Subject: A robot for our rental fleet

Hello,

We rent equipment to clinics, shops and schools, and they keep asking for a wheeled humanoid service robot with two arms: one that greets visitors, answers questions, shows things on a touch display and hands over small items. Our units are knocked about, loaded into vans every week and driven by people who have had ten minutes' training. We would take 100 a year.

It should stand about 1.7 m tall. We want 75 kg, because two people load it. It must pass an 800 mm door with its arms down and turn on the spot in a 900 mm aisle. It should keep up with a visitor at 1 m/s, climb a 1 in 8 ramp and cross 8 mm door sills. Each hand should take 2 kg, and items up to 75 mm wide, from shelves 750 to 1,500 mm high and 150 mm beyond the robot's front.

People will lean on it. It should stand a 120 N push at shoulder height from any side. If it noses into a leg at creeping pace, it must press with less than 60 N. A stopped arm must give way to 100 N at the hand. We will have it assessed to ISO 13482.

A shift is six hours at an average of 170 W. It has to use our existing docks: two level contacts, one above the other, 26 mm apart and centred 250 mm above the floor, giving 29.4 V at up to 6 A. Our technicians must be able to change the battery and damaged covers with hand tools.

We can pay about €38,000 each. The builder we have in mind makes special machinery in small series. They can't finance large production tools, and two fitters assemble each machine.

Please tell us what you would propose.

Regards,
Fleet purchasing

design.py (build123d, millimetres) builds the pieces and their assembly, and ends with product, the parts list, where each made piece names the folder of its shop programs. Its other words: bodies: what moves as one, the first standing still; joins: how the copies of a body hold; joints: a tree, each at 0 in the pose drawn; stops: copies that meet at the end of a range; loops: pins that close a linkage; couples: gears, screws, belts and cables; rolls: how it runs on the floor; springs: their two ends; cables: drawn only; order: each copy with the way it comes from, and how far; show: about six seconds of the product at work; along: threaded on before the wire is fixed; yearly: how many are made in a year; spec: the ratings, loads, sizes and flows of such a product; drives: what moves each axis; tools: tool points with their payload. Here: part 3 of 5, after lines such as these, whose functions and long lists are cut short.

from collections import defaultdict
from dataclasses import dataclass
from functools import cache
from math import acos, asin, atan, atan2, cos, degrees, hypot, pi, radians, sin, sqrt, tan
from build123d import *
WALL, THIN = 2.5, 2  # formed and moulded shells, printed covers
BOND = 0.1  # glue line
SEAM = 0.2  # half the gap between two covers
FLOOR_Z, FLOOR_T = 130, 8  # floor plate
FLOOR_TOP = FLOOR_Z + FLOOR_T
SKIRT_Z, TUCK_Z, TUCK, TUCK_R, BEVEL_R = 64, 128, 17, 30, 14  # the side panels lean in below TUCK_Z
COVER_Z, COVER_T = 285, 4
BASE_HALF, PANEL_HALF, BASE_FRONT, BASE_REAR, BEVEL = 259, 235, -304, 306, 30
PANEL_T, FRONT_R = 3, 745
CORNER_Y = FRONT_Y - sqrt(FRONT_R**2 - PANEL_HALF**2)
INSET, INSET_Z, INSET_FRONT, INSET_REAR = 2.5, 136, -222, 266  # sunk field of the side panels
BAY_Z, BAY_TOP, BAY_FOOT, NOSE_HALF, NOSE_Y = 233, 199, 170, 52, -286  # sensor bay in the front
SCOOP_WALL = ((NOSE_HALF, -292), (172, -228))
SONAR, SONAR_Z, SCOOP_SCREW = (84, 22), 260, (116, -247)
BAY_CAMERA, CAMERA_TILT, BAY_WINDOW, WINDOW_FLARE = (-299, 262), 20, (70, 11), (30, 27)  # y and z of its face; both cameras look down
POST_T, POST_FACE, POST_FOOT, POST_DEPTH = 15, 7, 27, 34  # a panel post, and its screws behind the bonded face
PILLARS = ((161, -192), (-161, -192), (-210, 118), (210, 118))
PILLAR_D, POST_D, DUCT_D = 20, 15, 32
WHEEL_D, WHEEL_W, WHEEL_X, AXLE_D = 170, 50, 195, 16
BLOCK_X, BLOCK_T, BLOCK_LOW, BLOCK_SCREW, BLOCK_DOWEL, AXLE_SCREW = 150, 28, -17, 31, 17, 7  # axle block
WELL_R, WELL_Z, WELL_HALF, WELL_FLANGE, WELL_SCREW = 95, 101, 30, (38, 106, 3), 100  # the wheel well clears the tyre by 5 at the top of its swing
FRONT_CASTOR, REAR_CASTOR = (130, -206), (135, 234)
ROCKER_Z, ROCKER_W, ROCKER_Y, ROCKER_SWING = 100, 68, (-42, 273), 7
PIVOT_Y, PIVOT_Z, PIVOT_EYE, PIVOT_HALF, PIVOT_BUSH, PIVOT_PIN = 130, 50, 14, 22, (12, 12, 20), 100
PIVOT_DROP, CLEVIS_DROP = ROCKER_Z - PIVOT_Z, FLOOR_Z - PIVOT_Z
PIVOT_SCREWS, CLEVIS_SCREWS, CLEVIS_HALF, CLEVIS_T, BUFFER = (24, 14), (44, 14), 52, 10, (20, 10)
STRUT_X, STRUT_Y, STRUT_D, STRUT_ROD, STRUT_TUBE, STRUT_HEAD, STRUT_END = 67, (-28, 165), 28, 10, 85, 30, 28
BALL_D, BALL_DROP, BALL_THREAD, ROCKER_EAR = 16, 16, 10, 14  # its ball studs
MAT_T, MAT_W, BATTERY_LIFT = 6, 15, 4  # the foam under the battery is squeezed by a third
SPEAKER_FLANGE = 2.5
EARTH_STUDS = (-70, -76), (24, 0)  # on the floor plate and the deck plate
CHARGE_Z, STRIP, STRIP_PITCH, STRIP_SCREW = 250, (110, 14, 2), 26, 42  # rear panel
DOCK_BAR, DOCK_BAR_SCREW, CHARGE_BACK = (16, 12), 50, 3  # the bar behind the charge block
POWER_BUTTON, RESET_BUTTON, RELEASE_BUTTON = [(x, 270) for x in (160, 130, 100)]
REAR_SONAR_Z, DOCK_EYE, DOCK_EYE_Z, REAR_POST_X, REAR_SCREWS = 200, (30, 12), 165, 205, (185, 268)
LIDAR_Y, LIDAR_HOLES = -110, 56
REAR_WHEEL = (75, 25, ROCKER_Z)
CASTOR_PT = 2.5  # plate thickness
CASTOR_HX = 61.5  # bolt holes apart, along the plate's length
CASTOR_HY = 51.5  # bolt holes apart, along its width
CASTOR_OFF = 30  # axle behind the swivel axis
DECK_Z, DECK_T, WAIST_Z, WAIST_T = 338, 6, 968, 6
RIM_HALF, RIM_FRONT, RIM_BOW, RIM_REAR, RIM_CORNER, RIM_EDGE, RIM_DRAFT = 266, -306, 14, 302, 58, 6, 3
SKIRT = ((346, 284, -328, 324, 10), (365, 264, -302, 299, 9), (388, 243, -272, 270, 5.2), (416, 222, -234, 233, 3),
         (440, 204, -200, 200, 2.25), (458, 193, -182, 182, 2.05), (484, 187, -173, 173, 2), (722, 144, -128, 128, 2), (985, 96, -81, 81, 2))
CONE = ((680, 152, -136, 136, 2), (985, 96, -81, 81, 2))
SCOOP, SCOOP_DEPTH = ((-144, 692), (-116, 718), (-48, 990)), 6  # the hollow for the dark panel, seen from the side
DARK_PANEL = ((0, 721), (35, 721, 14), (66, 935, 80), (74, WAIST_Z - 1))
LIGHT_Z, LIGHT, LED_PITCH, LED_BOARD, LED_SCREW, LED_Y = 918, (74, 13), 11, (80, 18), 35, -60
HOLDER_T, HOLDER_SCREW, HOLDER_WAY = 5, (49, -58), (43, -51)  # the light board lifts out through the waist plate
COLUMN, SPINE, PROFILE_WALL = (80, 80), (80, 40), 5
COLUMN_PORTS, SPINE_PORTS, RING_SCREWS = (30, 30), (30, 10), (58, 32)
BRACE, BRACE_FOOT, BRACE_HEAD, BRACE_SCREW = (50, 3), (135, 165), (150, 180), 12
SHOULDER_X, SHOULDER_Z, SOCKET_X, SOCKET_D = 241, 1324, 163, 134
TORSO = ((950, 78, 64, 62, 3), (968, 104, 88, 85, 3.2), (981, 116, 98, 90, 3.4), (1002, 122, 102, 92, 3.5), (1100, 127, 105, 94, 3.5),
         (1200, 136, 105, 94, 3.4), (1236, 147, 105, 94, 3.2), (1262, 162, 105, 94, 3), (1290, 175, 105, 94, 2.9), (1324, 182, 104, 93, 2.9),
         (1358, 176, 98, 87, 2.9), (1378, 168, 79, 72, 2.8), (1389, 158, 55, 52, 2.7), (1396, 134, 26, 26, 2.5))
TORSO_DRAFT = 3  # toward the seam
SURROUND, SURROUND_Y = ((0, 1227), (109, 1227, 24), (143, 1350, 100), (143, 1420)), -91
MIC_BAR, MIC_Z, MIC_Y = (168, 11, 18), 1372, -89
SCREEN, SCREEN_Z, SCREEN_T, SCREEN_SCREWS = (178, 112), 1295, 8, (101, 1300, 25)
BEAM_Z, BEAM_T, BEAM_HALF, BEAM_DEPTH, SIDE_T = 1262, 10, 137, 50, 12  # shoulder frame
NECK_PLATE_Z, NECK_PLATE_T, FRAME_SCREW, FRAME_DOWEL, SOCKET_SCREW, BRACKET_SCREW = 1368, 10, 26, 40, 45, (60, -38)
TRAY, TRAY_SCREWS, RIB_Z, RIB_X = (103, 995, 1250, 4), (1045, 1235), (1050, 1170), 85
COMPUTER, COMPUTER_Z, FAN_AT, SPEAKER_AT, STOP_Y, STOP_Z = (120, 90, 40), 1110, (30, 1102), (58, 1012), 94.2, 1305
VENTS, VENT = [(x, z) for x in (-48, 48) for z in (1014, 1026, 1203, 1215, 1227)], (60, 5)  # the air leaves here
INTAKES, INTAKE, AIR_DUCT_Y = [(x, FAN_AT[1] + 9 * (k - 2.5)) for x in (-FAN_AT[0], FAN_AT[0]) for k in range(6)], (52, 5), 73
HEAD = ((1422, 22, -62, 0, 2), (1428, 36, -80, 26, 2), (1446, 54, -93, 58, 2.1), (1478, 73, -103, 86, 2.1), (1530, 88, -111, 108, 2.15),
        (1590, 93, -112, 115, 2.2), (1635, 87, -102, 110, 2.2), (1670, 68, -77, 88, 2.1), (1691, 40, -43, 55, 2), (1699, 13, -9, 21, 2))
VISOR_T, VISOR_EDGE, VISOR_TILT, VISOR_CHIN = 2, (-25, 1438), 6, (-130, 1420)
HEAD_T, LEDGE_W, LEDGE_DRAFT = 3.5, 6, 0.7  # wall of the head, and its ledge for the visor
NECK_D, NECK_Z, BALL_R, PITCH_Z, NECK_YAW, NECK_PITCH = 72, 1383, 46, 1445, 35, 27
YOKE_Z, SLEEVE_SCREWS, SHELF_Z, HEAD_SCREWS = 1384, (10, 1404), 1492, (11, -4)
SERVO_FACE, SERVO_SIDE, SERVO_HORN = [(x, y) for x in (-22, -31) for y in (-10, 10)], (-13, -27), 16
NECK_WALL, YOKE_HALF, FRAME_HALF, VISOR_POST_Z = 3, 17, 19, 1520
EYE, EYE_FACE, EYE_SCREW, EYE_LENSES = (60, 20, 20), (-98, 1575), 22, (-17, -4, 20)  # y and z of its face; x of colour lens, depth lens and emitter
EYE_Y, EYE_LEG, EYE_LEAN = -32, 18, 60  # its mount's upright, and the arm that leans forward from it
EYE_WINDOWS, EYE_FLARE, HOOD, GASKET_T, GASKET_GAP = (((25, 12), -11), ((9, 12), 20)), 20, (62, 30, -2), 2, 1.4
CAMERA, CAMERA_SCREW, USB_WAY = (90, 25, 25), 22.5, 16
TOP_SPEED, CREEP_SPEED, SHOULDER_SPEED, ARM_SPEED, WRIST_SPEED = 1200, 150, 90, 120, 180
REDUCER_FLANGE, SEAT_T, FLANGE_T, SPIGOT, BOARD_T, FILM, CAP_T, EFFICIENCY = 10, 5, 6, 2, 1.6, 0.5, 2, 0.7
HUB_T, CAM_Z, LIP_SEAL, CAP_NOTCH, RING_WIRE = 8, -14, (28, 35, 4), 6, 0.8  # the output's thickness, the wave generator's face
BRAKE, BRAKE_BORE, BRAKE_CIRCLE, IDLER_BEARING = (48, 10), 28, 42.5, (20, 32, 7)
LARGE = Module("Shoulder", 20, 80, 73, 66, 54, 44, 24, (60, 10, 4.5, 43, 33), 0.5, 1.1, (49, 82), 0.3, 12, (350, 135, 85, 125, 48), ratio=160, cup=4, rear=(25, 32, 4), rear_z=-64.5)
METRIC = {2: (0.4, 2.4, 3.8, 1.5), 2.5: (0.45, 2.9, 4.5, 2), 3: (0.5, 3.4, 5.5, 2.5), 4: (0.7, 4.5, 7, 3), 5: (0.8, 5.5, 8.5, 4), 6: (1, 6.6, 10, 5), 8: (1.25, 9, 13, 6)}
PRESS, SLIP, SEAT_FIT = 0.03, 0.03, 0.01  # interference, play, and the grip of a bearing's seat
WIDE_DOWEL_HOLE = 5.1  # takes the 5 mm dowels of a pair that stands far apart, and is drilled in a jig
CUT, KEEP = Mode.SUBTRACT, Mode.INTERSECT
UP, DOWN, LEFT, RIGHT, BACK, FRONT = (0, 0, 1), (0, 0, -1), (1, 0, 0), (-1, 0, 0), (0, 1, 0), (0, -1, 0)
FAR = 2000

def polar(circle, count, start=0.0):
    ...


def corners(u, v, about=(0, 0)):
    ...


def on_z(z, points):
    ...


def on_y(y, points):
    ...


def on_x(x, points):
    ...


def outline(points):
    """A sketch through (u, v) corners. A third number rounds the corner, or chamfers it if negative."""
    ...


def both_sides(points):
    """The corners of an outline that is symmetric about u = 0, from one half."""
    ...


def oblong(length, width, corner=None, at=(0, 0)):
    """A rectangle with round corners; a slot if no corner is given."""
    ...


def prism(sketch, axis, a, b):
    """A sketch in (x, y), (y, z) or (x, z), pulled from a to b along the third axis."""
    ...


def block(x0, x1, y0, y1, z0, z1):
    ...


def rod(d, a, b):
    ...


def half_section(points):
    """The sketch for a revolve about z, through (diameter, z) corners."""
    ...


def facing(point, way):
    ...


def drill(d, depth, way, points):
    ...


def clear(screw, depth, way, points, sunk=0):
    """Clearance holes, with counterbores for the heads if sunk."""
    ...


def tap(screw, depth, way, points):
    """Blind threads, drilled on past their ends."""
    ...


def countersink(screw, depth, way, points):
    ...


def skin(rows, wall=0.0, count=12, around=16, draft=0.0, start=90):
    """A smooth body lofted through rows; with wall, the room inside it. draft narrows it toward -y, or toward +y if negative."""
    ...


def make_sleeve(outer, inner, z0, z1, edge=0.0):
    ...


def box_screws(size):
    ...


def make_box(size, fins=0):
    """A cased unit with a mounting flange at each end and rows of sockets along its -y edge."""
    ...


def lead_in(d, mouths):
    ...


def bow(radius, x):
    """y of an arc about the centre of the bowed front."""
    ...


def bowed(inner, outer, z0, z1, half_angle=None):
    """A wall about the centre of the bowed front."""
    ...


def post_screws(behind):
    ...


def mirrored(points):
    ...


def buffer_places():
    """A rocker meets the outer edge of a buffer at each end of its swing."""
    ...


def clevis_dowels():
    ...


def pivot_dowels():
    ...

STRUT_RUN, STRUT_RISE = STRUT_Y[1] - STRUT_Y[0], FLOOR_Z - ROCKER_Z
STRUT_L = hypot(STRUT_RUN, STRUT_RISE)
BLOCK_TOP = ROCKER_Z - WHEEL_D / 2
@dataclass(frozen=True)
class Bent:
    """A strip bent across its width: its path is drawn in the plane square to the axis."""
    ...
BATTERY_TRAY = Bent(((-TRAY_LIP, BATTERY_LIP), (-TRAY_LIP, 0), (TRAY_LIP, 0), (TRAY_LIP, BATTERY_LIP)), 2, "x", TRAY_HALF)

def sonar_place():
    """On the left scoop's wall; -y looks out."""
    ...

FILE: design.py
def make_scoop(hand=1):
    if hand < 0:
        return mirror(make_scoop(), Plane.YZ)

    def hollow(wall):
        (x0, y0), (x1, y1) = SCOOP_WALL
        back = (PANEL_T - wall) * hypot(x1 - x0, y1 - y0) / (x1 - x0)
        slope = (BAY_TOP - BAY_FOOT) / (COVER_Z - BAY_Z)
        side = [(x0 + SEAM, BAY_Z + wall), (BAY_FOOT - 0.6 * wall, BAY_Z + wall, 24 - wall), (BAY_TOP - 0.6 * wall - slope * wall, COVER_Z), (x0 + SEAM, COVER_Z)]
        return prism(side, "y", -FAR, 0) & prism([(x0, -FAR), (FAR, -FAR), (FAR, y1 + PANEL_T - wall), (x1, y1 + PANEL_T - wall, 20), (x0, y0 + back)], "z", 0, FAR)

    with BuildPart() as scoop:
        add(hollow(0))
        add(bowed(600, FRONT_R, 0, FAR), mode=KEEP)
        add(rod(14, (*SCOOP_SCREW, COVER_Z - 10), (*SCOOP_SCREW, COVER_Z)))
        add(rod(10, (SCOOP_SCREW[0] + 3, SCOOP_SCREW[1] - 6, COVER_Z - 10), (SCOOP_SCREW[0] + 3, SCOOP_SCREW[1] - 6, COVER_Z)))
        add(hollow(PANEL_T), mode=CUT)
        add(sonar_place() * prism(oblong(SONAR[0] + 1, SONAR[1] + 1), "y", -1, 5), mode=CUT)
        add(prism(oblong(30, 9, None, (140, -270)), "z", BAY_Z, BAY_Z + PANEL_T), mode=CUT)  # air slot
        drill(5, 8, DOWN, [(*SCOOP_SCREW, COVER_Z)])
    return scoop.part


def make_sensor(face):
    """Its face looks along -y through a panel, behind which its flange is bonded."""
    with BuildPart() as sensor:
        add(prism(oblong(*face), "y", 0.5, PANEL_T + BOND))
        add(prism(oblong(face[0] + 8, face[1] + 6, 4), "y", PANEL_T + BOND, PANEL_T + 14))
    return sensor.part


def bay_camera():
    """The frame of the floor camera's back."""
    return Pos(0, *BAY_CAMERA) * Rot(CAMERA_TILT, 0, 0) * Pos(0, CAMERA[2])


def make_nose():
    """Holds the floor camera, which slides in from below; the window flares as its field does."""
    (length, height, depth), camera, reach = CAMERA, bay_camera(), 30
    mouth = [size + 2 * reach * tan(radians(flare)) for size, flare in zip(BAY_WINDOW, WINDOW_FLARE)]
    with BuildPart() as nose:
        add(prism([(BASE_FRONT + 1, BAY_Z), (-250, BAY_Z), (-250, COVER_Z), (NOSE_Y - 3, COVER_Z), (BASE_FRONT - 5, SONAR_Z + 13, 6), (BASE_FRONT - 5, SONAR_Z - 13, 6)], "x", -NOSE_HALF, NOSE_HALF))
        add(prism(both_sides([(0, BASE_FRONT - 6), (NOSE_HALF - 9, BASE_FRONT - 6), (NOSE_HALF + 1, BASE_FRONT + 4), (NOSE_HALF + 1, 0), (0, 0)]), "z", 0, FAR), mode=KEEP)
        add([camera * block(-FAR, FAR, 3, FAR, -FAR, FAR), camera * block(-length / 2 - 0.5, length / 2 + 0.5, -depth - 0.5, 0, -FAR, height / 2 + 0.5)], mode=CUT)
        loft([camera * (Plane.XZ.offset(depth) * oblong(*BAY_WINDOW)), camera * (Plane.XZ.offset(depth + reach) * oblong(*mouth))], ruled=True, mode=CUT)
        add([camera * rod(d, (x, 0, 0), (x, 3, 0)) for d, x in ((METRIC[3][1], -CAMERA_SCREW), (USB_WAY, 0), (METRIC[3][1], CAMERA_SCREW))], mode=CUT)
    return nose.part


def charge_window():
    return STRIP[0] + 12, STRIP_PITCH + STRIP[1] + 12


def rear_screws():
    return mirrored([(REAR_POST_X, z) for z in REAR_SCREWS])


def make_rear_panel():
    """Comes off with four screws, and gives the battery and its plugs free."""
    with BuildPart() as panel:
        add(block(-PANEL_HALF + 2 * SEAM, PANEL_HALF - 2 * SEAM, SKIRT_Z, COVER_Z - SEAM, 0, PANEL_T))
        extrude(oblong(*(size + 0.6 for size in charge_window()), 6, (0, CHARGE_Z)), PANEL_T, mode=CUT)
        for k in range(5):
            extrude(oblong(70, 5, None, (-140, 185 + 12 * k)), PANEL_T, mode=CUT)
        for face, z in ((SONAR, REAR_SONAR_Z), (DOCK_EYE, DOCK_EYE_Z)):
            extrude(oblong(face[0] + 1, face[1] + 1, None, (0, z)), PANEL_T, mode=CUT)
        drill(19.2, PANEL_T, UP, on_z(0, [POWER_BUTTON, RESET_BUTTON, RELEASE_BUTTON]))
        countersink(3, PANEL_T, UP, on_z(0, rear_screws()))
    return panel.part

def make_charge_block():
    """z = 0 is bonded inside the rear panel.."""
    length, height = charge_window()
    with BuildPart() as charge:
        add(prism(oblong(length + 14, height + 14, 10), "z", -CHARGE_BACK, 0))
        extrude(oblong(length, height, 6), PANEL_T + 1)
        clear(3, CHARGE_BACK + PANEL_T + 1, UP, on_z(-CHARGE_BACK, corners(STRIP_SCREW, STRIP_PITCH / 2)))
        drill(4, 5.5, UP, on_z(-CHARGE_BACK, mirrored([(DOCK_BAR_SCREW, 0)])))
    return charge.part


DOCK_BAR_L = 2 * REAR_POST_X + POST_T


def make_dock_bar():
    """Takes the dock's push from the charge block to both rear posts, and comes off with the panel.."""
    depth, height = DOCK_BAR
    with BuildPart() as bar:
        extrude(oblong(DOCK_BAR_L, height, 0), depth)
        clear(3, depth, UP, on_z(0, mirrored([(DOCK_BAR_SCREW, 0)])))
    return bar.part


def make_charge_strip():
    with BuildPart() as strip:
        extrude(oblong(*STRIP[:2]), STRIP[2] + 1)
        countersink(3, STRIP[2] + 1, DOWN, on_z(STRIP[2] + 1, [(-STRIP_SCREW, 0), (STRIP_SCREW, 0)]))
    return strip.part


def make_power_button():
    with BuildPart() as button:
        revolve(half_section([(0, -30), (19, -30), (19, 0), (22, 0), (22, 2, -1), (14, 2), (14, 1.4), (0, 1.4)]))
    return button.part


def make_top_cover():
    (x0, _), (x1, y1) = SCOOP_WALL
    edge, lip = BASE_HALF - INSET, BEVEL * (1 - INSET / (BASE_HALF - PANEL_HALF))
    with BuildPart() as cover:
        extrude(outline(both_sides([(0, NOSE_Y - 3), (x0 + 5.6, NOSE_Y - 3), (x1, y1, 20), (BAY_TOP - 4, y1, 4), (BAY_TOP - 4, bow(FRONT_R, BAY_TOP - 4)), (PANEL_HALF, CORNER_Y),
                                    (edge, CORNER_Y + lip), (edge, BASE_REAR - lip), (PANEL_HALF, BASE_REAR), (0, BASE_REAR)])), COVER_T)
        drill(POST_D + 0.5, COVER_T, UP, on_z(0, PILLARS))  # the deck posts pass through
        countersink(4, COVER_T, DOWN, on_z(COVER_T, post_screws(POST_FACE) + mirrored([SCOOP_SCREW])))
        drill(DUCT_D - 3.6, COVER_T, UP, [(0, 0, 0)])
        drill(12, COVER_T, UP, [(0, LIDAR_Y, 0)])
        clear(3, COVER_T, UP, [(x, y + LIDAR_Y, 0) for x, y in polar(LIDAR_HOLES, 3, 90)])
    return cover.part


def make_lidar():
    with BuildPart() as lidar:
        revolve(half_section([(0, 0), (70, 0), (70, 18, -2), (62, 18), (60, 41, 4), (0, 41)]))
        drill(3, 6, UP, on_z(0, polar(LIDAR_HOLES, 3, 90)))
    return lidar.part


GAP = DECK_Z - COVER_Z - COVER_T


def make_deck_post():
    """Stands on a pillar, through the top cover."""
    return make_sleeve(POST_D, 8.5, 0, DECK_Z - COVER_Z, 0.5)


def make_cable_duct():
    """Leads the trunk cables across the lidar's gap.."""
    with BuildPart() as duct:
        revolve(half_section([(24, -3, -0.6), (DUCT_D - 4, -3, -0.4), (DUCT_D - 4, 0), (DUCT_D, 0), (DUCT_D, GAP - 0.2), (DUCT_D - 4, GAP - 0.2), (DUCT_D - 4, GAP + 5, -0.4), (24, GAP + 5, -0.6)]))
    return duct.part


# ================================================================ pedestal
def rim_outline(inset):
    return outline(both_sides([(0, RIM_FRONT - RIM_BOW / 2 + inset, 2000 - inset), (RIM_HALF - inset, RIM_FRONT + RIM_BOW + 0.93 * inset, RIM_CORNER - inset), (RIM_HALF - inset, RIM_REAR - inset, RIM_CORNER - inset), (0, RIM_REAR - inset)]))


def brace_turns():
    return [Rot(0, 0, 90 * k) for k in range(4)]


def brace_feet():
    return [(sum(BRACE_FOOT) / 2 + 3, y) for y in (-BRACE_SCREW, BRACE_SCREW)]


def brace_heads():
    return [(y, sum(BRACE_HEAD) / 2 + 3) for y in (-BRACE_SCREW, BRACE_SCREW)]


def make_deck_plate():
    with BuildPart() as plate:
        extrude(rim_outline(WALL + 1), DECK_T)
        clear(8, DECK_T, UP, on_z(0, [*PILLARS, *corners(*COLUMN_PORTS)]))
        drill(DUCT_D - 3.6, DECK_T, UP, [(0, 0, 0)])
        drill(4, DECK_T, UP, on_z(0, EARTH_STUDS[1:]))
        drill(5, DECK_T, UP, [(turn * Pos(*p)).position for turn in brace_turns() for p in brace_feet()])
    return plate.part


def profile_room(size, ports):
    """The hollow of an extrusion with a solid corner round each screw port."""
    x, y, (u, v) = size[0] / 2 - PROFILE_WALL, size[1] / 2 - PROFILE_WALL, (p - 7 for p in ports)
    half = [(u, -y, 2), (u, -v, 5), (x, -v, 2), (x, v, 2), (u, v, 5), (u, y, 2)] if v > 8 else [(u, -y, 2), (u, y, 2)]
    return half + [(-a, -b, r) for a, b, r in half]


def make_profile(size, ports, screw, length):
    with BuildPart() as bar:
        extrude(oblong(*size, 3), length)
        extrude(outline(profile_room(size, ports)), length, mode=CUT)
        drill(screw - METRIC[screw][0], length, UP, on_z(0, corners(*ports)))
        drill(screw, 2.5 * screw + 2, UP, on_z(0, corners(*ports)))
        drill(screw, 2.5 * screw + 2, DOWN, on_z(length, corners(*ports)))
    return bar.part


COLUMN_L, SPINE_L = WAIST_Z - DECK_Z - DECK_T, BEAM_Z - WAIST_Z - WAIST_T
LED_LEAD = LIGHT_Z - DECK_Z - DECK_T - 50


def make_grommet(bore, hole, wall):
    with BuildPart() as grommet:
        revolve(half_section([(bore, -1.5, 0.5), (hole + 4, -1.5, 1), (hole + 4, 0), (hole, 0), (hole, wall), (hole + 2, wall), (hole + 1, wall + 1.5), (bore, wall + 1.5, 0.5)]))
    return grommet.part


def make_column():
    with BuildPart() as column:
        add(make_profile(COLUMN, COLUMN_PORTS, 8, COLUMN_L))
        for turn in brace_turns():
            add([turn * rod(5, (COLUMN[0] / 2, y, z), (COLUMN[0] / 2 - PROFILE_WALL, y, z)) for y, z in brace_heads()], mode=CUT)
        drill(10, PROFILE_WALL, BACK, [(0, -COLUMN[1] / 2, LED_LEAD)])
    return column.part


BRACE_STRIP = Bent(((COLUMN[0] / 2, BRACE_HEAD[1]), (COLUMN[0] / 2, BRACE_HEAD[0]), (BRACE_FOOT[0], 0), (BRACE_FOOT[1], 0)), BRACE[1], "y", BRACE[0] / 2)


def make_brace():
    with BuildPart() as brace:
        add(BRACE_STRIP.solid())
        clear(5, BRACE[1], UP, on_z(0, brace_feet()))
        clear(5, BRACE[1], LEFT, on_x(COLUMN[0] / 2, brace_heads()))
    return brace.part


def scoop_zone(wall):
    """All that lies in front of the flanks of the hollow for the dark panel."""
    (y0, z0), (y1, z1), (y2, z2) = SCOOP
    return prism([(-300, z0 - wall), (y0 + 0.5 * wall, z0 - wall), (y1 + 0.92 * wall, z1 - 0.5 * wall), (y2 + 1.03 * wall, z2), (-300, z2)], "x", -200, 200)


@cache
def skirt_body(wall):
    """Deck and cone in one: the outside, or with wall the inside."""
    low, high = DECK_Z - 8, DECK_Z + 70
    rim = Solid.make_loft([(Pos(0, 0, z) * rim_outline(wall + (z - DECK_Z) * tan(radians(RIM_DRAFT)))).outer_wire() for z in (low, high)], ruled=True)
    with BuildPart() as body:
        add(skin(SKIRT, wall, 36, 40))
        add(block(-400, 400, -400, 400, low - 20, SKIRT[0][0] + 4))
        add(block(-500, 500, -500, 500, low - 30, high).cut(rim), mode=CUT)
        fillet([edge for edge in body.edges().filter_by(GeomType.BSPLINE) if all(DECK_Z + 9 < (edge @ t).Z < high - 10 for t in (0, 0.5, 1))], RIM_EDGE - wall)
        add(scoop_zone(wall).cut(skin(CONE, SCOOP_DEPTH + wall, 2)), mode=CUT)
    return body.part


def leds():
    return [((k - 2.5) * LED_PITCH, LIGHT_Z) for k in range(6)]


def make_skirt():
    with BuildPart() as skirt:
        add(skirt_body(0))
        add(skirt_body(WALL), mode=CUT)
        add(block(-FAR, FAR, -FAR, FAR, DECK_Z, WAIST_Z - 0.5), mode=KEEP)
        drill(8, 40, FRONT, on_y(LED_Y, leds()))  # behind the light bar
    return skirt.part


def panel_layer(outer, gap=BOND):
    return skin(CONE, outer, 2).cut(skin(CONE, SCOOP_DEPTH - gap, 2))


def make_dark_panel():
    with BuildPart() as panel:
        add(panel_layer(SCOOP_DEPTH - 3, 2 * BOND))
        add(prism(both_sides([*DARK_PANEL, (0, DARK_PANEL[-1][1])]), "y", -FAR, 0), mode=KEEP)
        add(scoop_zone(-0.3), mode=KEEP)
        add(prism(oblong(LIGHT[0] + 0.4, LIGHT[1] + 0.4, None, (0, LIGHT_Z)), "y", -FAR, 0), mode=CUT)
    return panel.part


def make_light_bar():
    with BuildPart() as bar:
        add(panel_layer(SCOOP_DEPTH - 3.5))
        add(prism(oblong(*LIGHT, None, (0, LIGHT_Z)), "y", -FAR, 0), mode=KEEP)
    return bar.part


def holder_way():
    return block(-HOLDER_WAY[0], HOLDER_WAY[0], -FAR, HOLDER_WAY[1], 0, FAR)


def make_cone_ring():
    """Bonded in the top of the cone, which it centres on the column.."""
    solid = [block(-FAR, FAR, -FAR, -COLUMN[1] / 2 - 3, 0, FAR), prism(oblong(COLUMN[0] + 7, COLUMN[1] + 7, 6), "z", 0, FAR), *(rod(12, (*p, 0), (*p, FAR)) for p in corners(*RING_SCREWS))]
    pocket = skin(CONE, WALL + 4, 2).cut(block(-FAR, FAR, -FAR, FAR, WAIST_Z - 3, FAR), *solid)
    with BuildPart() as cone:
        add(block(-150, 150, -150, 150, WAIST_Z - 14, WAIST_Z))
        add(Pos(0, 0, -0.5) * skirt_body(WALL), mode=KEEP)
        add([pocket, holder_way()], mode=CUT)
        add(prism(oblong(COLUMN[0] + 0.6, COLUMN[1] + 0.6, 3), "z", 0, FAR), mode=CUT)
        drill(5, 9, DOWN, on_z(WAIST_Z, corners(*RING_SCREWS)))
        drill(26, 14, DOWN, on_z(WAIST_Z, [(-68, 0), (68, 0), (0, 60)]))
    return cone.part


def make_light_holder():
    """Hangs from the waist plate, behind the front shell.."""
    tabs, top = mirrored([(LED_SCREW, LIGHT_Z)]), WAIST_Z + WAIST_T
    with BuildPart() as holder:
        add(prism(oblong(2 * HOLDER_SCREW[0] + 14, 14, None, (0, HOLDER_SCREW[1])), "z", top, top + HOLDER_T))
        add([block(x - 5, x + 5, LED_Y, LED_Y + 8, z - 6, top) for x, z in tabs])
        drill(4, 6, BACK, on_y(LED_Y, tabs))
        clear(4, HOLDER_T, UP, on_z(top, mirrored([HOLDER_SCREW])))
    return holder.part


def make_light_board():
    with BuildPart() as board:
        extrude(oblong(*LED_BOARD, 2), BOARD_T)
        drill(3.2, BOARD_T, UP, on_z(0, [(-LED_SCREW, 0), (LED_SCREW, 0)]))
    return board.part


# ================================================================ torso frame
def make_waist_plate():
    with BuildPart() as plate:
        extrude(oblong(192, 152, 52), WAIST_T)
        clear(8, WAIST_T, UP, on_z(0, corners(*COLUMN_PORTS)))
        countersink(6, WAIST_T, UP, on_z(0, corners(*SPINE_PORTS)))
        clear(4, WAIST_T, UP, on_z(0, corners(*RING_SCREWS)))
        drill(4, WAIST_T, UP, on_z(0, mirrored([HOLDER_SCREW])))
        extrude(oblong(40, 26), WAIST_T, mode=CUT)
        add(holder_way(), mode=CUT)
    return plate.part


def spine_holes():
    return [(0, z - WAIST_Z - WAIST_T) for z in TRAY_SCREWS]


SPINE_LEAD = 1185 - WAIST_Z - WAIST_T


def make_spine():
    with BuildPart() as spine:
        add(make_profile(SPINE, SPINE_PORTS, 6, SPINE_L))
        drill(5, PROFILE_WALL, FRONT, on_y(SPINE[1] / 2, spine_holes()))
        drill(24, PROFILE_WALL, FRONT, [(0, SPINE[1] / 2, SPINE_LEAD)])
    return spine.part


def frame_screws():
    return corners(BEAM_HALF - SIDE_T / 2, FRAME_SCREW)


def frame_dowels(y):
    return sorted(set(corners(BEAM_HALF - SIDE_T / 2, y)))


def make_shoulder_beam():
    with BuildPart() as beam:
        extrude(oblong(2 * BEAM_HALF, 2 * BEAM_DEPTH, 4), BEAM_T)
        extrude(oblong(40, 26), BEAM_T, mode=CUT)
        for x in (-85, 85):
            extrude(oblong(56, 44, 10, (x, 0)), BEAM_T, mode=CUT)
        clear(6, BEAM_T, UP, on_z(0, corners(*SPINE_PORTS)))
        clear(5, BEAM_T, UP, on_z(0, frame_screws()))
        drill(WIDE_DOWEL_HOLE, BEAM_T, UP, on_z(0, frame_dowels(FRAME_DOWEL)))
        drill(4, BEAM_T, UP, on_z(0, mirrored([BRACKET_SCREW])))
    return beam.part


def make_shoulder_plate():
    """Its bore holds the pitch module; u is across, v up, and z = 0 its outer face."""
    low, top = BEAM_Z + BEAM_T - SHOULDER_Z, NECK_PLATE_Z - SHOULDER_Z
    with BuildPart() as plate:
        add(prism(both_sides([(0, low), (BEAM_DEPTH, low, -2), (BEAM_DEPTH, top, -12), (0, top)]), "z", -SIDE_T, 0))
        drill(LARGE.body, SIDE_T, DOWN, [(0, 0, 0)])
        lead_in(LARGE.body, [((0, 0, 0), DOWN)])
        drill(LARGE.screw, SIDE_T, DOWN, on_z(0, LARGE.mounts + [(-SOCKET_SCREW, 0), (SOCKET_SCREW, 0)]))
        tap(5, 11.5, FRONT, [(u, top, -SIDE_T / 2) for u in (-FRAME_SCREW, FRAME_SCREW)])
        tap(5, 11.5, BACK, [(u, low, -SIDE_T / 2) for u in (-FRAME_SCREW, FRAME_SCREW)])
        drill(5 - PRESS, 7, FRONT, [(0, top, -SIDE_T / 2)])
        drill(5 - PRESS, 7, BACK, [(u, low, -SIDE_T / 2) for u in (-FRAME_DOWEL, FRAME_DOWEL)])
    return plate.part


NECK_BEARING = (25, 37, 7)


def make_neck_plate():
    with BuildPart() as plate:
        extrude(oblong(2 * BEAM_HALF, 2 * BEAM_DEPTH - 24, 4), NECK_PLATE_T)
        for x in (-82, 82):
            extrude(oblong(70, 44, 10, (x, 0)), NECK_PLATE_T, mode=CUT)
        drill(NECK_BEARING[1] - 3, NECK_PLATE_T, UP, [(0, 0, 0)])
        drill(NECK_BEARING[1] - SEAT_FIT, NECK_BEARING[2], DOWN, [(0, 0, NECK_PLATE_T)])
        lead_in(NECK_BEARING[1] - SEAT_FIT, [((0, 0, NECK_PLATE_T), DOWN)])
        extrude(oblong(36, 11, None, (39.5, 0)), NECK_PLATE_T, mode=CUT)  # the head's leads are laid in from the window, plugs and all
        drill(5 + SLIP, NECK_PLATE_T, UP, on_z(0, frame_dowels(0)))
        clear(5, NECK_PLATE_T, UP, on_z(0, frame_screws()))
        clear(2.5, NECK_PLATE_T, DOWN, on_z(NECK_PLATE_T, SERVO_FACE), sunk=2.5)
    return plate.part


def fan_screws():
    """In the main computer's frame."""
    return [(side * (FAN_AT[0] + s), COMPUTER_Z - FAN_AT[1] - s) for side in (1, -1) for s in (-25, 25)]


def make_main_computer():
    """Two fans blow onto its fins."""
    height = COMPUTER[2]
    with BuildPart() as case:
        add(make_box(COMPUTER, 8))
        add([rod(8, (*p, height - 8), (*p, height)) for p in fan_screws()])
        drill(4, 7, DOWN, on_z(height, fan_screws()))
    return case.part


def speaker_screws():
    return mirrored([(SPEAKER_AT[0] + s, SPEAKER_AT[1]) for s in (-35, 35)])


def rib_screws(z):
    return [(-RIB_X, z), (RIB_X, z)]


def make_tray():
    """Drawn in (x, z) of the torso."""
    half, low, top, t = TRAY
    with BuildPart() as tray:
        extrude(oblong(2 * half, top - low, 6, (0, (low + top) / 2)), t)
        drill(24, t, UP, [(0, SPINE_LEAD + WAIST_Z + WAIST_T, 0)])
        clear(5, t, UP, [(0, z, 0) for z in TRAY_SCREWS])
        clear(4, t, UP, on_z(0, [p for z in RIB_Z for p in rib_screws(z)]))
        drill(4, t, UP, [(x, COMPUTER_Z + z, 0) for x, z in box_screws(COMPUTER)])
        drill(3, t, UP, on_z(0, speaker_screws()))
    return tray.part


def make_fan():
    with BuildPart() as fan:
        extrude(oblong(60, 60, 5), 15)
        drill(57, 15, UP, [(0, 0, 0)])
        add([block(-29, 29, -2, 2, 0, 2.4), block(-2, 2, -29, 29, 0, 2.4), rod(29, (0, 0, 0), (0, 0, 14))])
        add([Rot(0, 0, 360 * k / 7) * Pos(0, 0, 8.5) * Rot(35, 0, 0) * block(11, 26.5, -7, 7, -0.5, 0.5) for k in range(7)])
        drill(4.3, 15, UP, on_z(0, corners(25, 25)))
    return fan.part


def make_speaker():
    with BuildPart() as speaker:
        extrude(oblong(80, 14), SPEAKER_FLANGE)
        extrude(oblong(58, 30, 4), 18)
        add(prism(oblong(46, 22), "z", 16, 18), mode=CUT)
        clear(3, SPEAKER_FLANGE, UP, on_z(0, [(-35, 0), (35, 0)]))
    return speaker.part


# ================================================================ torso shells
@cache
def torso_body(side, wall):
    """The whole oval of which the front (side -1) or the back shell is one half; with wall, its inside."""
    rows = tuple((z, half, -depth, depth, full) for z, half, front, back, full in TORSO for depth in [front if side < 0 else back])
    with BuildPart() as body:
        add(skin(rows, wall, 34, 24, -side * TORSO_DRAFT, -90 * side))
        if side < 0:  # the sunk flat that the screen lies in
            loft([Plane.XZ.offset(-SURROUND_Y - wall + rise) * surround_outline(2 + 0.41 * wall + rise) for rise in (0, 18)], ruled=True, mode=CUT)
    return body.part


def surround_outline(grow):
    (_, low), (x1, _, r1), (x2, z2, r2), (_, top) = SURROUND
    return outline(both_sides([(0, low - grow), (x1 + 0.77 * grow, low - grow, r1 + grow), (x2 + grow, z2 - 0.13 * grow, r2 + grow), (x2 + grow, top), (0, top)]))


@cache
def torso_half(side):
    with BuildPart() as half:
        add(torso_body(side, 0))
        add(torso_body(side, WALL), mode=CUT)
        add(block(-SOCKET_X, SOCKET_X, side * SEAM, side * FAR, WAIST_Z + 0.5, FAR), mode=KEEP)
        if side > 0:
            add(rod(NECK_D + 6, (0, 0, NECK_PLATE_Z), (0, 0, FAR)), mode=CUT)
    return half.part


def make_front_shell():
    with BuildPart() as shell:
        add(torso_half(-1))
        add(prism(surround_outline(0), "y", -FAR, 1), mode=CUT)
    return shell.part


def back_slots():
    return [prism(oblong(*size, None, at), "y", 40, FAR) for size, places in ((VENT, VENTS), (INTAKE, INTAKES)) for at in places]


def make_back_shell():
    """Its openings are."""
    with BuildPart() as shell:
        add(torso_half(1))
        add(back_slots(), mode=CUT)
        drill(22.3, FAR, BACK, [(0, 40, STOP_Z)])
        drill(9, FAR, BACK, on_y(40, [p for z in RIB_Z for p in rib_screws(z)]))
    return shell.part


def make_air_duct():
    """Bonded in the back shell round its intake."""
    width, height, at = 2 * FAN_AT[0] + 62, 62, (0, FAN_AT[1])
    with BuildPart() as duct:
        add(prism(oblong(width + 6, height + 6, 6, at), "y", AIR_DUCT_Y, 120))
        add(Pos(0, -BOND) * torso_body(1, WALL), mode=KEEP)
        add(prism(oblong(width, height, 3, at), "y", 0, FAR), mode=CUT)
    return duct.part


def screen_screws():
    x, z, apart = SCREEN_SCREWS
    return corners(x, apart, (0, z))


SCREEN_BACK = SURROUND_Y + WALL + SCREEN_T


def make_surround():
    with BuildPart() as surround:
        add(torso_half(-1))
        add(prism(surround_outline(-2 * SEAM), "y", -FAR, 1), mode=KEEP)
        add([rod(NECK_D + 6, (0, 0, NECK_PLATE_Z), (0, 0, FAR)), prism(oblong(SCREEN[0] + 0.6, SCREEN[1] + 0.6, 6, (0, SCREEN_Z)), "y", -FAR, -70)], mode=CUT)
        add([rod(9, (x, SURROUND_Y + 1.5, z), (x, SCREEN_BACK, z)) for x, z in screen_screws()])
        drill(4, 6, FRONT, on_y(SCREEN_BACK, screen_screws()))
        add(prism(oblong(MIC_BAR[0] + 5, MIC_BAR[1] + 5, None, (0, MIC_Z)), "y", MIC_Y + 0.5, MIC_Y + MIC_BAR[2] + 2))
        add(prism(oblong(MIC_BAR[0] + 2 * BOND, MIC_BAR[1] + 2 * BOND, None, (0, MIC_Z)), "y", -FAR, MIC_Y + MIC_BAR[2] + BOND), mode=CUT)
        add(prism(oblong(USB_WAY, 9, 3, (0, MIC_Z)), "y", MIC_Y + MIC_BAR[2], MIC_Y + MIC_BAR[2] + 3), mode=CUT)
    return surround.part


def make_microphone_bar():
    with BuildPart() as bar:
        add(prism(oblong(*MIC_BAR[:2]), "y", 0, MIC_BAR[2]))
        drill(1.5, 2, BACK, on_y(0, [(x, 0) for x in (-60, -20, 20, 60)]))
    return bar.part


def make_screen():
    with BuildPart() as screen:
        add(prism(oblong(*SCREEN, 6), "y", -SCREEN_T - WALL, -SCREEN_T))
        add(prism(oblong(SCREEN[0] + 8, SCREEN[1] + 6, 8), "y", -SCREEN_T, 0))
    return screen.part


SCREEN_STRIP = Bent(((BRACKET_SCREW[1] + 10, BEAM_Z), (SCREEN_BACK + 2, BEAM_Z), (SCREEN_BACK + 2, SCREEN_SCREWS[1] + SCREEN_SCREWS[2] + 10)), 2, "x", SCREEN_SCREWS[0] + 7)


def make_screen_bracket():
    with BuildPart() as bracket:
        add(SCREEN_STRIP.solid())
        clear(3, 2, BACK, on_y(SCREEN_BACK, screen_screws()))
        drill(36, 2, BACK, [(0, SCREEN_BACK, SCREEN_SCREWS[1])])
        clear(4, 2, DOWN, on_z(BEAM_Z, mirrored([BRACKET_SCREW])))
    return bracket.part


def make_shell_rib(side, z):
    """Bonded in a torso shell."""
    tray = SPINE[1] / 2 + (TRAY[3] if side > 0 else 0)
    with BuildPart() as rib:
        add(block(-RIB_X - 8, RIB_X + 8, side * 66, side * 120, z - 7, z + 7))
        add([rod(13, (x, tray, z), (x, side * 70, z)) for x, _ in rib_screws(z)])
        add(Pos(0, -side * BOND) * torso_body(side, WALL), mode=KEEP)
        add(prism(oblong(2 * RIB_X - 24, 60, 20, (0, side * (54 if side > 0 else 64))), "z", z - 8, z + 8), mode=CUT)
        if side < 0:
            drill(5, 9, FRONT, on_y(tray, rib_screws(z)))
        else:
            clear(4, 7, BACK, on_y(tray, rib_screws(z)))
            drill(8, FAR, BACK, on_y(tray + 7, rib_screws(z)))
    return rib.part


def make_socket():
    """Closes the shells round a shoulder; drawn like the shoulder plate."""
    face = SOCKET_X + 0.3 - BEAM_HALF
    posts = [(-SOCKET_SCREW, 0), (SOCKET_SCREW, 0)]
    with BuildPart() as socket:
        revolve(half_section([(LARGE.flange + 2, face), (SOCKET_D, face), (SOCKET_D, face + 4, 3), (LARGE.flange + 2, face + 4)]))
        add([rod(9, (*p, 0), (*p, face + 1)) for p in posts])
        clear(3, face + 4, DOWN, on_z(face + 4, posts), sunk=face - 2)
    return socket.part


def make_stop_button():
    # for a 22.3 panel hole, IEC 60947-5-5
    with BuildPart() as button:
        revolve(half_section([(0, -47), (21, -47), (21, -13), (22, -13), (22, 0), (29.5, 0), (29.5, 11), (20, 11), (20, 20), (40, 20, 2), (40, 36, 8), (0, 39)]))
    return button.part


# ================================================================ neck and head
def make_neck_hub():
    seat, top = NECK_PLATE_Z + NECK_PLATE_T, YOKE_Z
    journal = NECK_BEARING[0] + SEAT_FIT
    with BuildPart() as hub:
        revolve(half_section([(6, NECK_PLATE_Z + 2), (journal, NECK_PLATE_Z + 2, -0.4), (journal, seat), (28.5, seat), (28.5, top, -0.4), (6, top)]))
        clear(2.5, top - NECK_PLATE_Z, DOWN, on_z(top, polar(SERVO_HORN, 4, 45)))
    return hub.part


EYE_PLACE = Pos(0, *EYE_FACE) * Rot(CAMERA_TILT, 0, 0) * Pos(0, EYE[2])  # the head camera's back
EYE_TOP, EYE_FOOT = (tuple((EYE_PLACE * Pos(0, 0, z)).position)[1:] for z in (13, -EYE_LEG))
EYE_STRIP = Bent((EYE_TOP, EYE_FOOT, (EYE_Y, EYE_FOOT[1] - (EYE_Y - EYE_FOOT[0]) / tan(radians(EYE_LEAN))), (EYE_Y, SHELF_Z + 3), (HEAD_SCREWS[1] + 9, SHELF_Z + 3)), 2, "x", 32)


def sleeve_screws():
    return mirrored([SLEEVE_SCREWS])


def channel(half, back, tips):
    """The section of a milled fork, from the outside of its back to the tips of its legs."""
    floor = back + (NECK_WALL if tips > back else -NECK_WALL)
    return both_sides([(0, back), (half, back, 2), (half, tips), (half - NECK_WALL, tips), (half - NECK_WALL, floor, 4.5), (0, floor)])


def make_neck_yoke():
    """Holds the pitch servo.."""
    with BuildPart() as yoke:
        add(prism(channel(YOKE_HALF, YOKE_Z, PITCH_Z - 5), "x", -15, 15))
        clear(2.5, NECK_WALL, UP, on_z(YOKE_Z, polar(SERVO_HORN, 4, 45)))
        clear(2.5, 2 * YOKE_HALF, BACK, [(0, -YOKE_HALF, PITCH_Z + s) for s in SERVO_SIDE])
        drill(3, NECK_WALL, FRONT, on_y(YOKE_HALF, sleeve_screws()))
    return yoke.part


def make_neck_sleeve():
    def body(wall):
        ball, neck = BALL_R - wall, NECK_D / 2 - wall
        return Solid.make_sphere(ball, Plane((0, 0, PITCH_Z))).fuse(rod(2 * neck, (0, 0, NECK_Z - wall), (0, 0, PITCH_Z)))

    with BuildPart() as sleeve:
        add(body(0))
        add(body(WALL).cut(*(rod(9, (x, YOKE_HALF, z), (x, 50, z)) for x, z in sleeve_screws())), mode=CUT)
        add([block(-FAR, FAR, -FAR, FAR, PITCH_Z + 16, FAR), block(-FAR, FAR, -11, 11, PITCH_Z - 10, FAR)], mode=CUT)
        clear(3, 5, BACK, on_y(YOKE_HALF, sleeve_screws()))
        drill(6.2, 30, BACK, on_y(YOKE_HALF + 5, sleeve_screws()))
    return sleeve.part


def horn_screws():
    return [(y, PITCH_Z + z) for y, z in polar(SERVO_HORN, 4, 45)]


def make_head_frame():
    with BuildPart() as frame:
        add(prism(channel(FRAME_HALF + NECK_WALL, SHELF_Z, PITCH_Z - 11), "y", -11, 11))
        clear(2.5, 2 * (FRAME_HALF + NECK_WALL), LEFT, on_x(-FRAME_HALF - NECK_WALL, horn_screws()))
        drill(3, NECK_WALL, DOWN, on_z(SHELF_Z, mirrored([HEAD_SCREWS])))
    return frame.part


def make_camera_mount():
    """Holds the camera close behind the visor, above its post, and tilts it toward the hands.."""
    with BuildPart() as mount:
        add(EYE_STRIP.solid())
        clear(3, 2, UP, on_z(SHELF_Z + 3, mirrored([HEAD_SCREWS])))
        add([EYE_PLACE * rod(d, (x, 0, 0), (x, 2, 0)) for d, x in ((METRIC[3][1], -EYE_SCREW), (USB_WAY, 0), (METRIC[3][1], EYE_SCREW))], mode=CUT)
        clear(4, 2, BACK, [(0, EYE_Y, VISOR_POST_Z)])
    return mount.part


def head_body(wall):
    return skin(HEAD, wall, 18)


def visor_outline(inset):
    """The visor's edge, seen from the side."""
    (y, z), (chin_y, chin_z), lean = VISOR_EDGE, VISOR_CHIN, tan(radians(VISOR_TILT))
    return [(chin_y, chin_z + inset), (y - inset, z + 0.85 * inset, 48 - inset), (y - inset + 300 * lean, z + 300), (chin_y, z + 300)]


def visor_zone(inset, way):
    """All that lies before the visor's edge, on the left; it narrows outward, or widens if way is -1."""
    return Solid.make_loft([(Plane.YZ.offset(x) * outline(visor_outline(inset + way * x * tan(radians(LEDGE_DRAFT))))).outer_wire() for x in (-1, 100)], ruled=True)


@cache
def head_bodies(hand):
    """The outside of one half, and its hollow."""
    if hand < 0:
        return [mirror(body, Plane.YZ) for body in head_bodies(1)]
    crown = HEAD[-1][0] - HEAD_T
    with BuildPart() as outer:
        add(head_body(0))
        add(visor_zone(-SEAM, -1).cut(head_body(VISOR_T + BOND)), mode=CUT)
        add(block(0, FAR, -FAR, FAR, 0, FAR), mode=KEEP)
    with BuildPart() as hollow:
        add(head_body(HEAD_T))
        add(prism([(-1, crown), (100, crown - 2), (100, FAR), (-1, FAR)], "y", -FAR, FAR), mode=CUT)
        add(visor_zone(LEDGE_W, 1))
        add(rod(9, (0, 0, VISOR_POST_Z), (0, 130, VISOR_POST_Z)))  # way for the visor's screw
        add(rod(2 * BALL_R + 3, (0, 0, NECK_Z), (0, 0, PITCH_Z + 20)))
        add([Pos(0, 0, PITCH_Z) * Rot(k * (NECK_PITCH + 1) / 2, 0, 0) * rod(NECK_D + 3, (0, 0, -70), (0, 0, -5)) for k in (-2, 2)])
    return outer.part, hollow.part


def make_head_shell(hand):
    outer, hollow = head_bodies(hand)
    with BuildPart() as shell:
        add(outer)
        add(hollow, mode=CUT)
    return shell.part


def make_head_rib():
    """Bonded into both halves of the head, which it carries.."""
    with BuildPart() as rib:
        add(block(-FAR, FAR, -12, 22, SHELF_Z, SHELF_Z + 16))
        add(head_body(HEAD_T + BOND), mode=KEEP)
        add(prism(oblong(140, 40, 6, (0, SHELF_Z + 23)), "y", -FAR, FAR), mode=CUT)
        clear(3, 3, UP, on_z(SHELF_Z, mirrored([HEAD_SCREWS])))
        drill(USB_WAY, 3, UP, [(34, 10, SHELF_Z)])
    return rib.part


def make_visor():
    """Drawn upright: its rim lies in y = 0."""
    with BuildPart() as visor:
        add(visor_place().inverse() * head_body(0))
        add(visor_place().inverse() * head_body(VISOR_T), mode=CUT)
        add(visor_place().inverse() * prism(visor_outline(0), "x", -150, 150), mode=KEEP)
    return visor.part


def make_visor_post():
    """Bonded in the visor."""
    with BuildPart() as post:
        add(Pos(0, 0, VISOR_POST_Z) * Rot(90, 0, 0) * Solid.revolve(half_section([(0, -EYE_Y), (12, -EYE_Y), (12, 101, 4), (34, 101), (34, 120), (0, 120)]), 360, Axis.Z))
        add(head_body(VISOR_T + BOND), mode=KEEP)
        drill(5, 9, FRONT, [(0, EYE_Y, VISOR_POST_Z)])
    return post.part


def hood_face():
    """Lies before the camera's face, and looks out."""
    return Plane(EYE_PLACE * Plane.XZ.offset(EYE[2] + GASKET_GAP).location)


def make_camera_hood():
    """Bonded in the visor."""
    (width, height, shift), reach = HOOD, 20
    grow = 2 * reach * tan(radians(EYE_FLARE))
    with BuildPart() as hood:
        extrude(hood_face() * oblong(width, height, 8, (0, shift)), reach)
        add(head_body(VISOR_T + BOND), mode=KEEP)
        for (u, v), x in EYE_WINDOWS:
            loft([hood_face() * oblong(u, v, 2, (x, 0)), hood_face().offset(reach) * oblong(u + grow, v + grow, 6, (x, 0))], ruled=True, mode=CUT)
    return hood.part

def make_camera_gasket():
    """Foam on the hood, which the camera's face squeezes.."""
    with BuildPart() as gasket:
        extrude(oblong(*EYE[:2], 4), GASKET_T)
        for size, x in EYE_WINDOWS:
            extrude(oblong(*size, 2, (x, 0)), GASKET_T, mode=CUT)
    return gasket.part


def visor_place():
    return Pos(0, *VISOR_EDGE) * Rot(-VISOR_TILT, 0, 0)


# ================================================================ fitting: places, bodies, joins and the order of work
# Screws in metal are set with medium thread locker.
HERE = Location()
PLACES, BODIES, ORDER = defaultdict(list), defaultdict(list), []
JOINS, JOINTS, DRIVES, COUPLES, LOOPS, STOPS, SPRINGS, TOOLS, WHEELS = ([] for _ in range(9))


def frame(origin, z, x):
    return Location(Plane(origin, x_dir=x, z_dir=z))


def listed(vector):
    return [round(v, 5) + 0.0 for v in vector]


def copies(name, piece):
    return [place * piece for place in PLACES[name]]


@dataclass
class Bench:
    """Fits pieces to one body, in a frame of its own, and notes the steps."""
    place: Location
    body: str
    steps: list

    def at(self, place=HERE, body=None):
        return Bench(self.place * place, body or self.body, self.steps)

    def aside(self):
        return Bench(self.place, self.body, [])

    def point(self, p=(0, 0, 0)):
        return listed((self.place * Pos(*p)).position)

    def way(self, v):
        return listed((self.place * Pos(*v)).position - self.place.position)

    def add(self, name, place=HERE):
        PLACES[name].append(self.place * place)
        BODIES[self.body].append(f"{name}-{len(PLACES[name])}")
        return BODIES[self.body][-1]

    def step(self, names, way=None, travel=0, then=None):
        """then: a second move on the way out."""
        route = {"path": [self.way(Vector(way) * travel), self.way(then)]} if then else {"from": self.way(way), "travel": travel} if way else {}
        self.steps.append({"put": list(names), **route})
        return names

    def put(self, name, place=HERE, way=None, travel=0, **joins):
        """joins: press=copy, glue=copy and so on."""
        copy, = self.step([self.add(name, place)], way, travel)
        JOINS.extend([copy, other, kind] for kind, other in joins.items())
        return copy

    def several(self, name, points, way, travel, then=None, **joins):
        """Screws, inserts and pins: their own z looks the way they come from."""
        names = self.step([self.add(name, facing(p, way)) for p in points], way, travel, then)
        JOINS.extend([copy, other, kind] for kind, other in joins.items() for copy in names)
        return names

    def screws(self, d, length, points, way, kind="Cap", then=None):
        return self.several(f"{kind} screw M{d}x{length}", points, way, length + 2, then)

    def inserts(self, d, points, way, into):
        return self.several(f"Insert M{d}", points, way, 2 * d + 2, press=into)

    def bearing(self, size, place, way, travel, inner, outer):
        """inner, outer: the body and the copy that each ring is pressed to."""
        rings = [self.at(body=body).add(f"Bearing {size} {side} ring", place) for side, (body, _) in (("inner", inner), ("outer", outer))]
        JOINS.extend([race, seat, "press"] for race, (_, seat) in zip(rings, (inner, outer)) if seat)
        return self.step(rings, way, travel)

    def fit(self, group, title, way, travel):
        self.steps.append({"group": title, "steps": group.steps})
        self.step([f"@{title}"], way, travel)

    def joint(self, name, moves, at, axis, span=None, kind="hinge", **more):
        JOINTS.append({"name": name, "type": kind, "on": self.body, "moves": moves, "at": self.point(at), "axis": self.way(axis), **({"range": list(span)} if span else {}), **more})


def drive(joint, by, rated, peak, speed, brake=False):
    DRIVES.append({"joint": joint, "by": list(by), "rated": rated, "peak": peak, "speed": speed, "brake": brake})


BEARINGS = {(25, 37, 7): "6805", (25, 32, 4): "6705", (20, 32, 7): "6804", (17, 26, 5): "6803", (15, 24, 5): "6802", (10, 15, 4): "6700", (8, 12, 3.5): "MR128"}


def fit_module(bench, m, joint, output, turn, speed):
    """Builds a joint module aside and screws it into its link. bench: on the link that holds it; output: on the link that it turns."""
    fixed, rotor, back = bench.aside(), f"{joint} rotor", -m.reducer
    spinning, turning = fixed.at(body=rotor), Bench(output.place, output.body, fixed.steps)
    seat = fixed.put(f"{m.name} brake seat")
    front, _ = fixed.bearing(BEARINGS[m.front], Pos(0, 0, m.front_z), DOWN, 15, (rotor, None), (fixed.body, seat))
    if m.brake:
        fixed.put("Lip seal", Pos(0, 0, m.cam_seat - 0.2 - LIP_SEAL[2]), UP, 10, press=seat)
        brake = "Brake" if m is LARGE else f"{m.name} brake"
        _, disc = fixed.step([fixed.add(brake, Pos(0, 0, m.seat_back)), spinning.add(f"{brake} disc", Pos(0, 0, m.seat_back))], DOWN, 15)
        fixed.screws(2.5, 10, on_z(m.seat_back - BRAKE[1] + 4, polar(BRAKE_CIRCLE, 3)), DOWN)
    shaft = spinning.put(f"{m.name} rotor shaft", HERE, DOWN, 30, press=front)
    if m.brake:
        JOINS.append([disc, shaft, "glue"])
    magnets = spinning.put(f"{m.name} rotor", HERE, DOWN, 40, glue=shaft)
    _, rear = fixed.bearing(BEARINGS[m.rear], Pos(0, 0, m.rear_z - m.rear[2]), DOWN, 15, (rotor, shaft), (fixed.body, None))
    case = fixed.aside()
    housing = case.put(f"{m.name} stator housing")
    case.put(f"{m.name if m.cup else m.shared} wave washer", HERE, UP, 50)
    stator = case.put(f"{m.name} stator", HERE, UP, 45, glue=housing)
    fixed.fit(case, f"{joint} housing", DOWN, 55)
    JOINS.append([rear, housing, "glue"])  # sets under the wave washer's preload
    cam = spinning.put(f"{m.name} wave generator", HERE, UP, 15)
    spinning.screws(m.small, m.cam_screw, on_z(m.cam_top, m.cams), UP)
    fixed.put(f"{m.name} O-ring", Pos(0, 0, back + 0.4), UP, 10)
    # The tube is pressed in while the flexspline is still empty: a ring anvil stands inside it, under the output's hub.
    gear = fixed.aside()
    hub = Bench(output.place, output.body, gear.steps)
    _, flange = gear.step([gear.add(f"{m.name} reducer"), hub.add(f"{m.name} reducer output")])
    tube = hub.put(f"{m.shared} cable tube", HERE, UP, 85, press=flange)
    fixed.fit(gear, f"{joint} reducer", UP, 85)  # the rotor is turned slowly as the flexspline slides over the wave generator
    fixed.screws(m.screw, 20, on_z(back + REDUCER_FLANGE, m.ties), UP)
    fixed.bearing(BEARINGS[m.third], Pos(0, 0, m.shaft_end), DOWN, 15, (output.body, None), (rotor, shaft))
    turning.put(f"Circlip {m.third[0]}", Pos(0, 0, m.shaft_end), DOWN, 12, snap=tube)
    turning.put(f"{m.shared} output magnet", HERE, DOWN, 12, glue=tube)
    spinning.put(f"{m.shared} motor magnet", HERE, DOWN, 12, glue=shaft)
    fixed.put(f"{m.shared} insulator", Pos(0, 0, m.board_z), DOWN, 10)
    fixed.put(f"{m.shared} driver board", Pos(0, 0, m.board_z) * Rot(180, 0, 0), DOWN, 10)
    fixed.several(f"Standoff M{m.small}", on_z(m.board_z - BOARD_T, m.posts), DOWN, 10)
    fixed.put(f"{m.shared} rear cap", HERE, DOWN, 15)
    fixed.screws(m.small, m.standoff, on_z(m.cap_z - CAP_T, m.posts), DOWN, "Countersunk")
    bench.fit(fixed, f"{joint} module", UP, 75)
    bench.screws(m.screw, round(10 * m.screw), on_z(back + REDUCER_FLANGE, m.mounts), UP)
    bench.joint(rotor, rotor, (0, 0, 0), UP)
    COUPLES.append({"follows": rotor, "drive": joint, "ratio": -m.ratio * turn, "between": [cam, flange], "unit": True})
    drive(joint, (stator, magnets), m.rated, m.peak, speed, bool(m.brake))


# ---- base
def fit_castor(bench, name, at, kind, size):
    d, _, height = size
    castor = bench.at(Pos(*at, height) * Rot(0, 0, -90))
    fork = castor.at(body=f"{name} fork")
    unit = [castor.add(f"{kind} plate"), fork.add(f"{kind} fork"), fork.at(body=f"{name} wheel").add(f"{kind} wheel")]
    castor.joint(f"{name} swivel", fork.body, (0, 0, 0), UP)
    fork.joint(f"{name} wheel", f"{name} wheel", (-CASTOR_OFF, 0, d / 2 - height), BACK)
    castor.step(unit, DOWN, 20)
    for side in (1, -1):  # the fork is swung aside for the key
        castor.screws(8, 10, on_z(-CASTOR_PT, mirrored([(CASTOR_HX / 2, side * CASTOR_HY / 2)])), DOWN, then=(0, 22 * side, 0))
    WHEELS.append([f"{name} wheel", unit[2]])


def fit_drive_wheel(rocker, side, hand):
    foot = rocker.at(Rot(0, 0, 90 - 90 * hand) * Pos(BLOCK_X, 0, WHEEL_D / 2))
    unit, hub = foot.aside(), frame((WHEEL_X - BLOCK_X, 0, 0), LEFT, BACK)
    holder = unit.put("Axle block")
    unit.several("Dowel 5x16", on_z(BLOCK_TOP - 9, [(0, -BLOCK_DOWEL), (0, BLOCK_DOWEL)]), UP, 12, press=holder)
    *motor, _ = unit.step([unit.add("Hub motor", hub), unit.at(body=f"{side} wheel").add("Hub motor wheel", hub), unit.add("Wheel brake", hub)], LEFT, 40)
    unit.screws(8, 10, on_z(1 - AXLE_D / 2 - 10, mirrored([(AXLE_SCREW, 0)])), DOWN, "Set")
    foot.fit(unit, f"{side} wheel", DOWN, 110)
    foot.screws(8, 40, on_z(BLOCK_LOW, [(0, -BLOCK_SCREW), (0, BLOCK_SCREW)]), DOWN)
    foot.joint(f"{side} wheel", f"{side} wheel", (WHEEL_X - BLOCK_X, 0, 0), (hand, 0, 0))
    drive(f"{side} wheel", motor, 7, 18, round(degrees(TOP_SPEED / (WHEEL_D / 2))), brake=True)
    WHEELS.append([f"{side} wheel", motor[1]])


def strut_place(hand):
    return frame((hand * STRUT_X, STRUT_Y[0], ROCKER_Z - BALL_DROP), (0, STRUT_RUN, STRUT_RISE), RIGHT)


def fit_strut(base, side, hand):
    """It comes with both ball studs, which are screwed in by turns."""
    name, place = f"{side} strut", strut_place(hand)
    rocker = base.at(body=f"{side} rocker")
    tube, plunger = base.at(place, f"{name} tube"), base.at(place, f"{name} rod")
    studs = [bench.add("Strut ball stud", Pos(hand * STRUT_X, y, z)) for bench, y, z in zip((rocker, base), STRUT_Y, (ROCKER_Z, FLOOR_Z))]
    base.step([*studs, tube.add("Strut tube"), plunger.add("Strut rod")], DOWN, 30)
    rocker.at(place).joint(tube.body, tube.body, (0, 0, 0), LEFT)
    tube.joint(plunger.body, plunger.body, (0, 0, STRUT_END + STRUT_TUBE), UP, kind="slide")
    LOOPS.append({"between": [plunger.body, base.body], "at": plunger.point((0, 0, STRUT_L)), "axis": plunger.way(LEFT)})


def fit_rocker(base, side, hand):
    """Rocker, wheel, castor and clevis are built aside, and come up under the floor plate."""
    name, x = f"{side} rocker", hand * REAR_CASTOR[0]
    rocker, axis = base.at(body=name).aside(), Pos(x, PIVOT_Y, PIVOT_Z)
    base.at(axis).joint(name, name, (0, 0, 0), LEFT, (-ROCKER_SWING, ROCKER_SWING))  # the floor sets its angle
    plate = rocker.put("Rocker", Pos(x, 0, ROCKER_Z + FLOOR_T / 2) * Rot(0, 90 - 90 * hand, 0) * Pos(0, 0, -FLOOR_T / 2))
    eye = rocker.at(axis).aside()
    pivot = eye.put("Pivot block")
    for way in (LEFT, RIGHT):
        eye.several("Pivot bush", [Vector(way) * ROCKER_W / 2], way, 14, press=pivot)
    eye.several("Dowel 5x12", on_z(PIVOT_DROP - 5, pivot_dowels()), UP, 8, press=pivot)
    rocker.fit(eye, f"{side} pivot block", DOWN, 12)
    rocker.at(axis).screws(6, 20, on_z(PIVOT_DROP + FLOOR_T, corners(*PIVOT_SCREWS)), UP)
    fit_drive_wheel(rocker, side, hand)
    fit_castor(rocker, f"{side} rear castor", (x, REAR_CASTOR[1]), "Castor", REAR_WHEEL)
    bridge = rocker.at(axis, base.body)
    fork = bridge.aside()
    clevis = fork.put("Clevis")
    fork.several("Dowel 5x12", on_z(CLEVIS_DROP - 5, clevis_dowels()), UP, 8, press=clevis)
    bridge.fit(fork, f"{side} clevis", UP, 85)
    bridge.put("Pivot pin", facing((-PIVOT_PIN / 2, 0, 0), LEFT), (-hand, 0, 0), 110)
    bridge.several("Set screw M6x8", on_z((SLIP - PIVOT_BUSH[0]) / 2 - 8, clevis_dowels()), DOWN, 12)
    buffers = base.step([base.add("Rocker buffer", Pos(x, y, FLOOR_Z)) for _, y in buffer_places()], DOWN, 10)
    base.fit(rocker, name, DOWN, 110)
    base.at(axis).screws(6, 20, on_z(CLEVIS_DROP + FLOOR_T, corners(*CLEVIS_SCREWS)), UP, "Countersunk")
    STOPS.extend({"joint": name, "at": end, "between": [plate, buffer]} for end, buffer in zip((ROCKER_SWING, -ROCKER_SWING), buffers))
    fit_strut(base, side, hand)
    well = base.at(Rot(0, 0, 90 - 90 * hand) * Pos(WHEEL_X, 0))
    well.put("Wheel well", HERE, UP, 60)
    well.screws(4, 10, on_z(FLOOR_TOP + WELL_FLANGE[2], [(0, -WELL_SCREW), (0, WELL_SCREW)]), UP)


BATTERY_Z = FLOOR_TOP + BATTERY_TRAY.thickness + BATTERY_LIFT
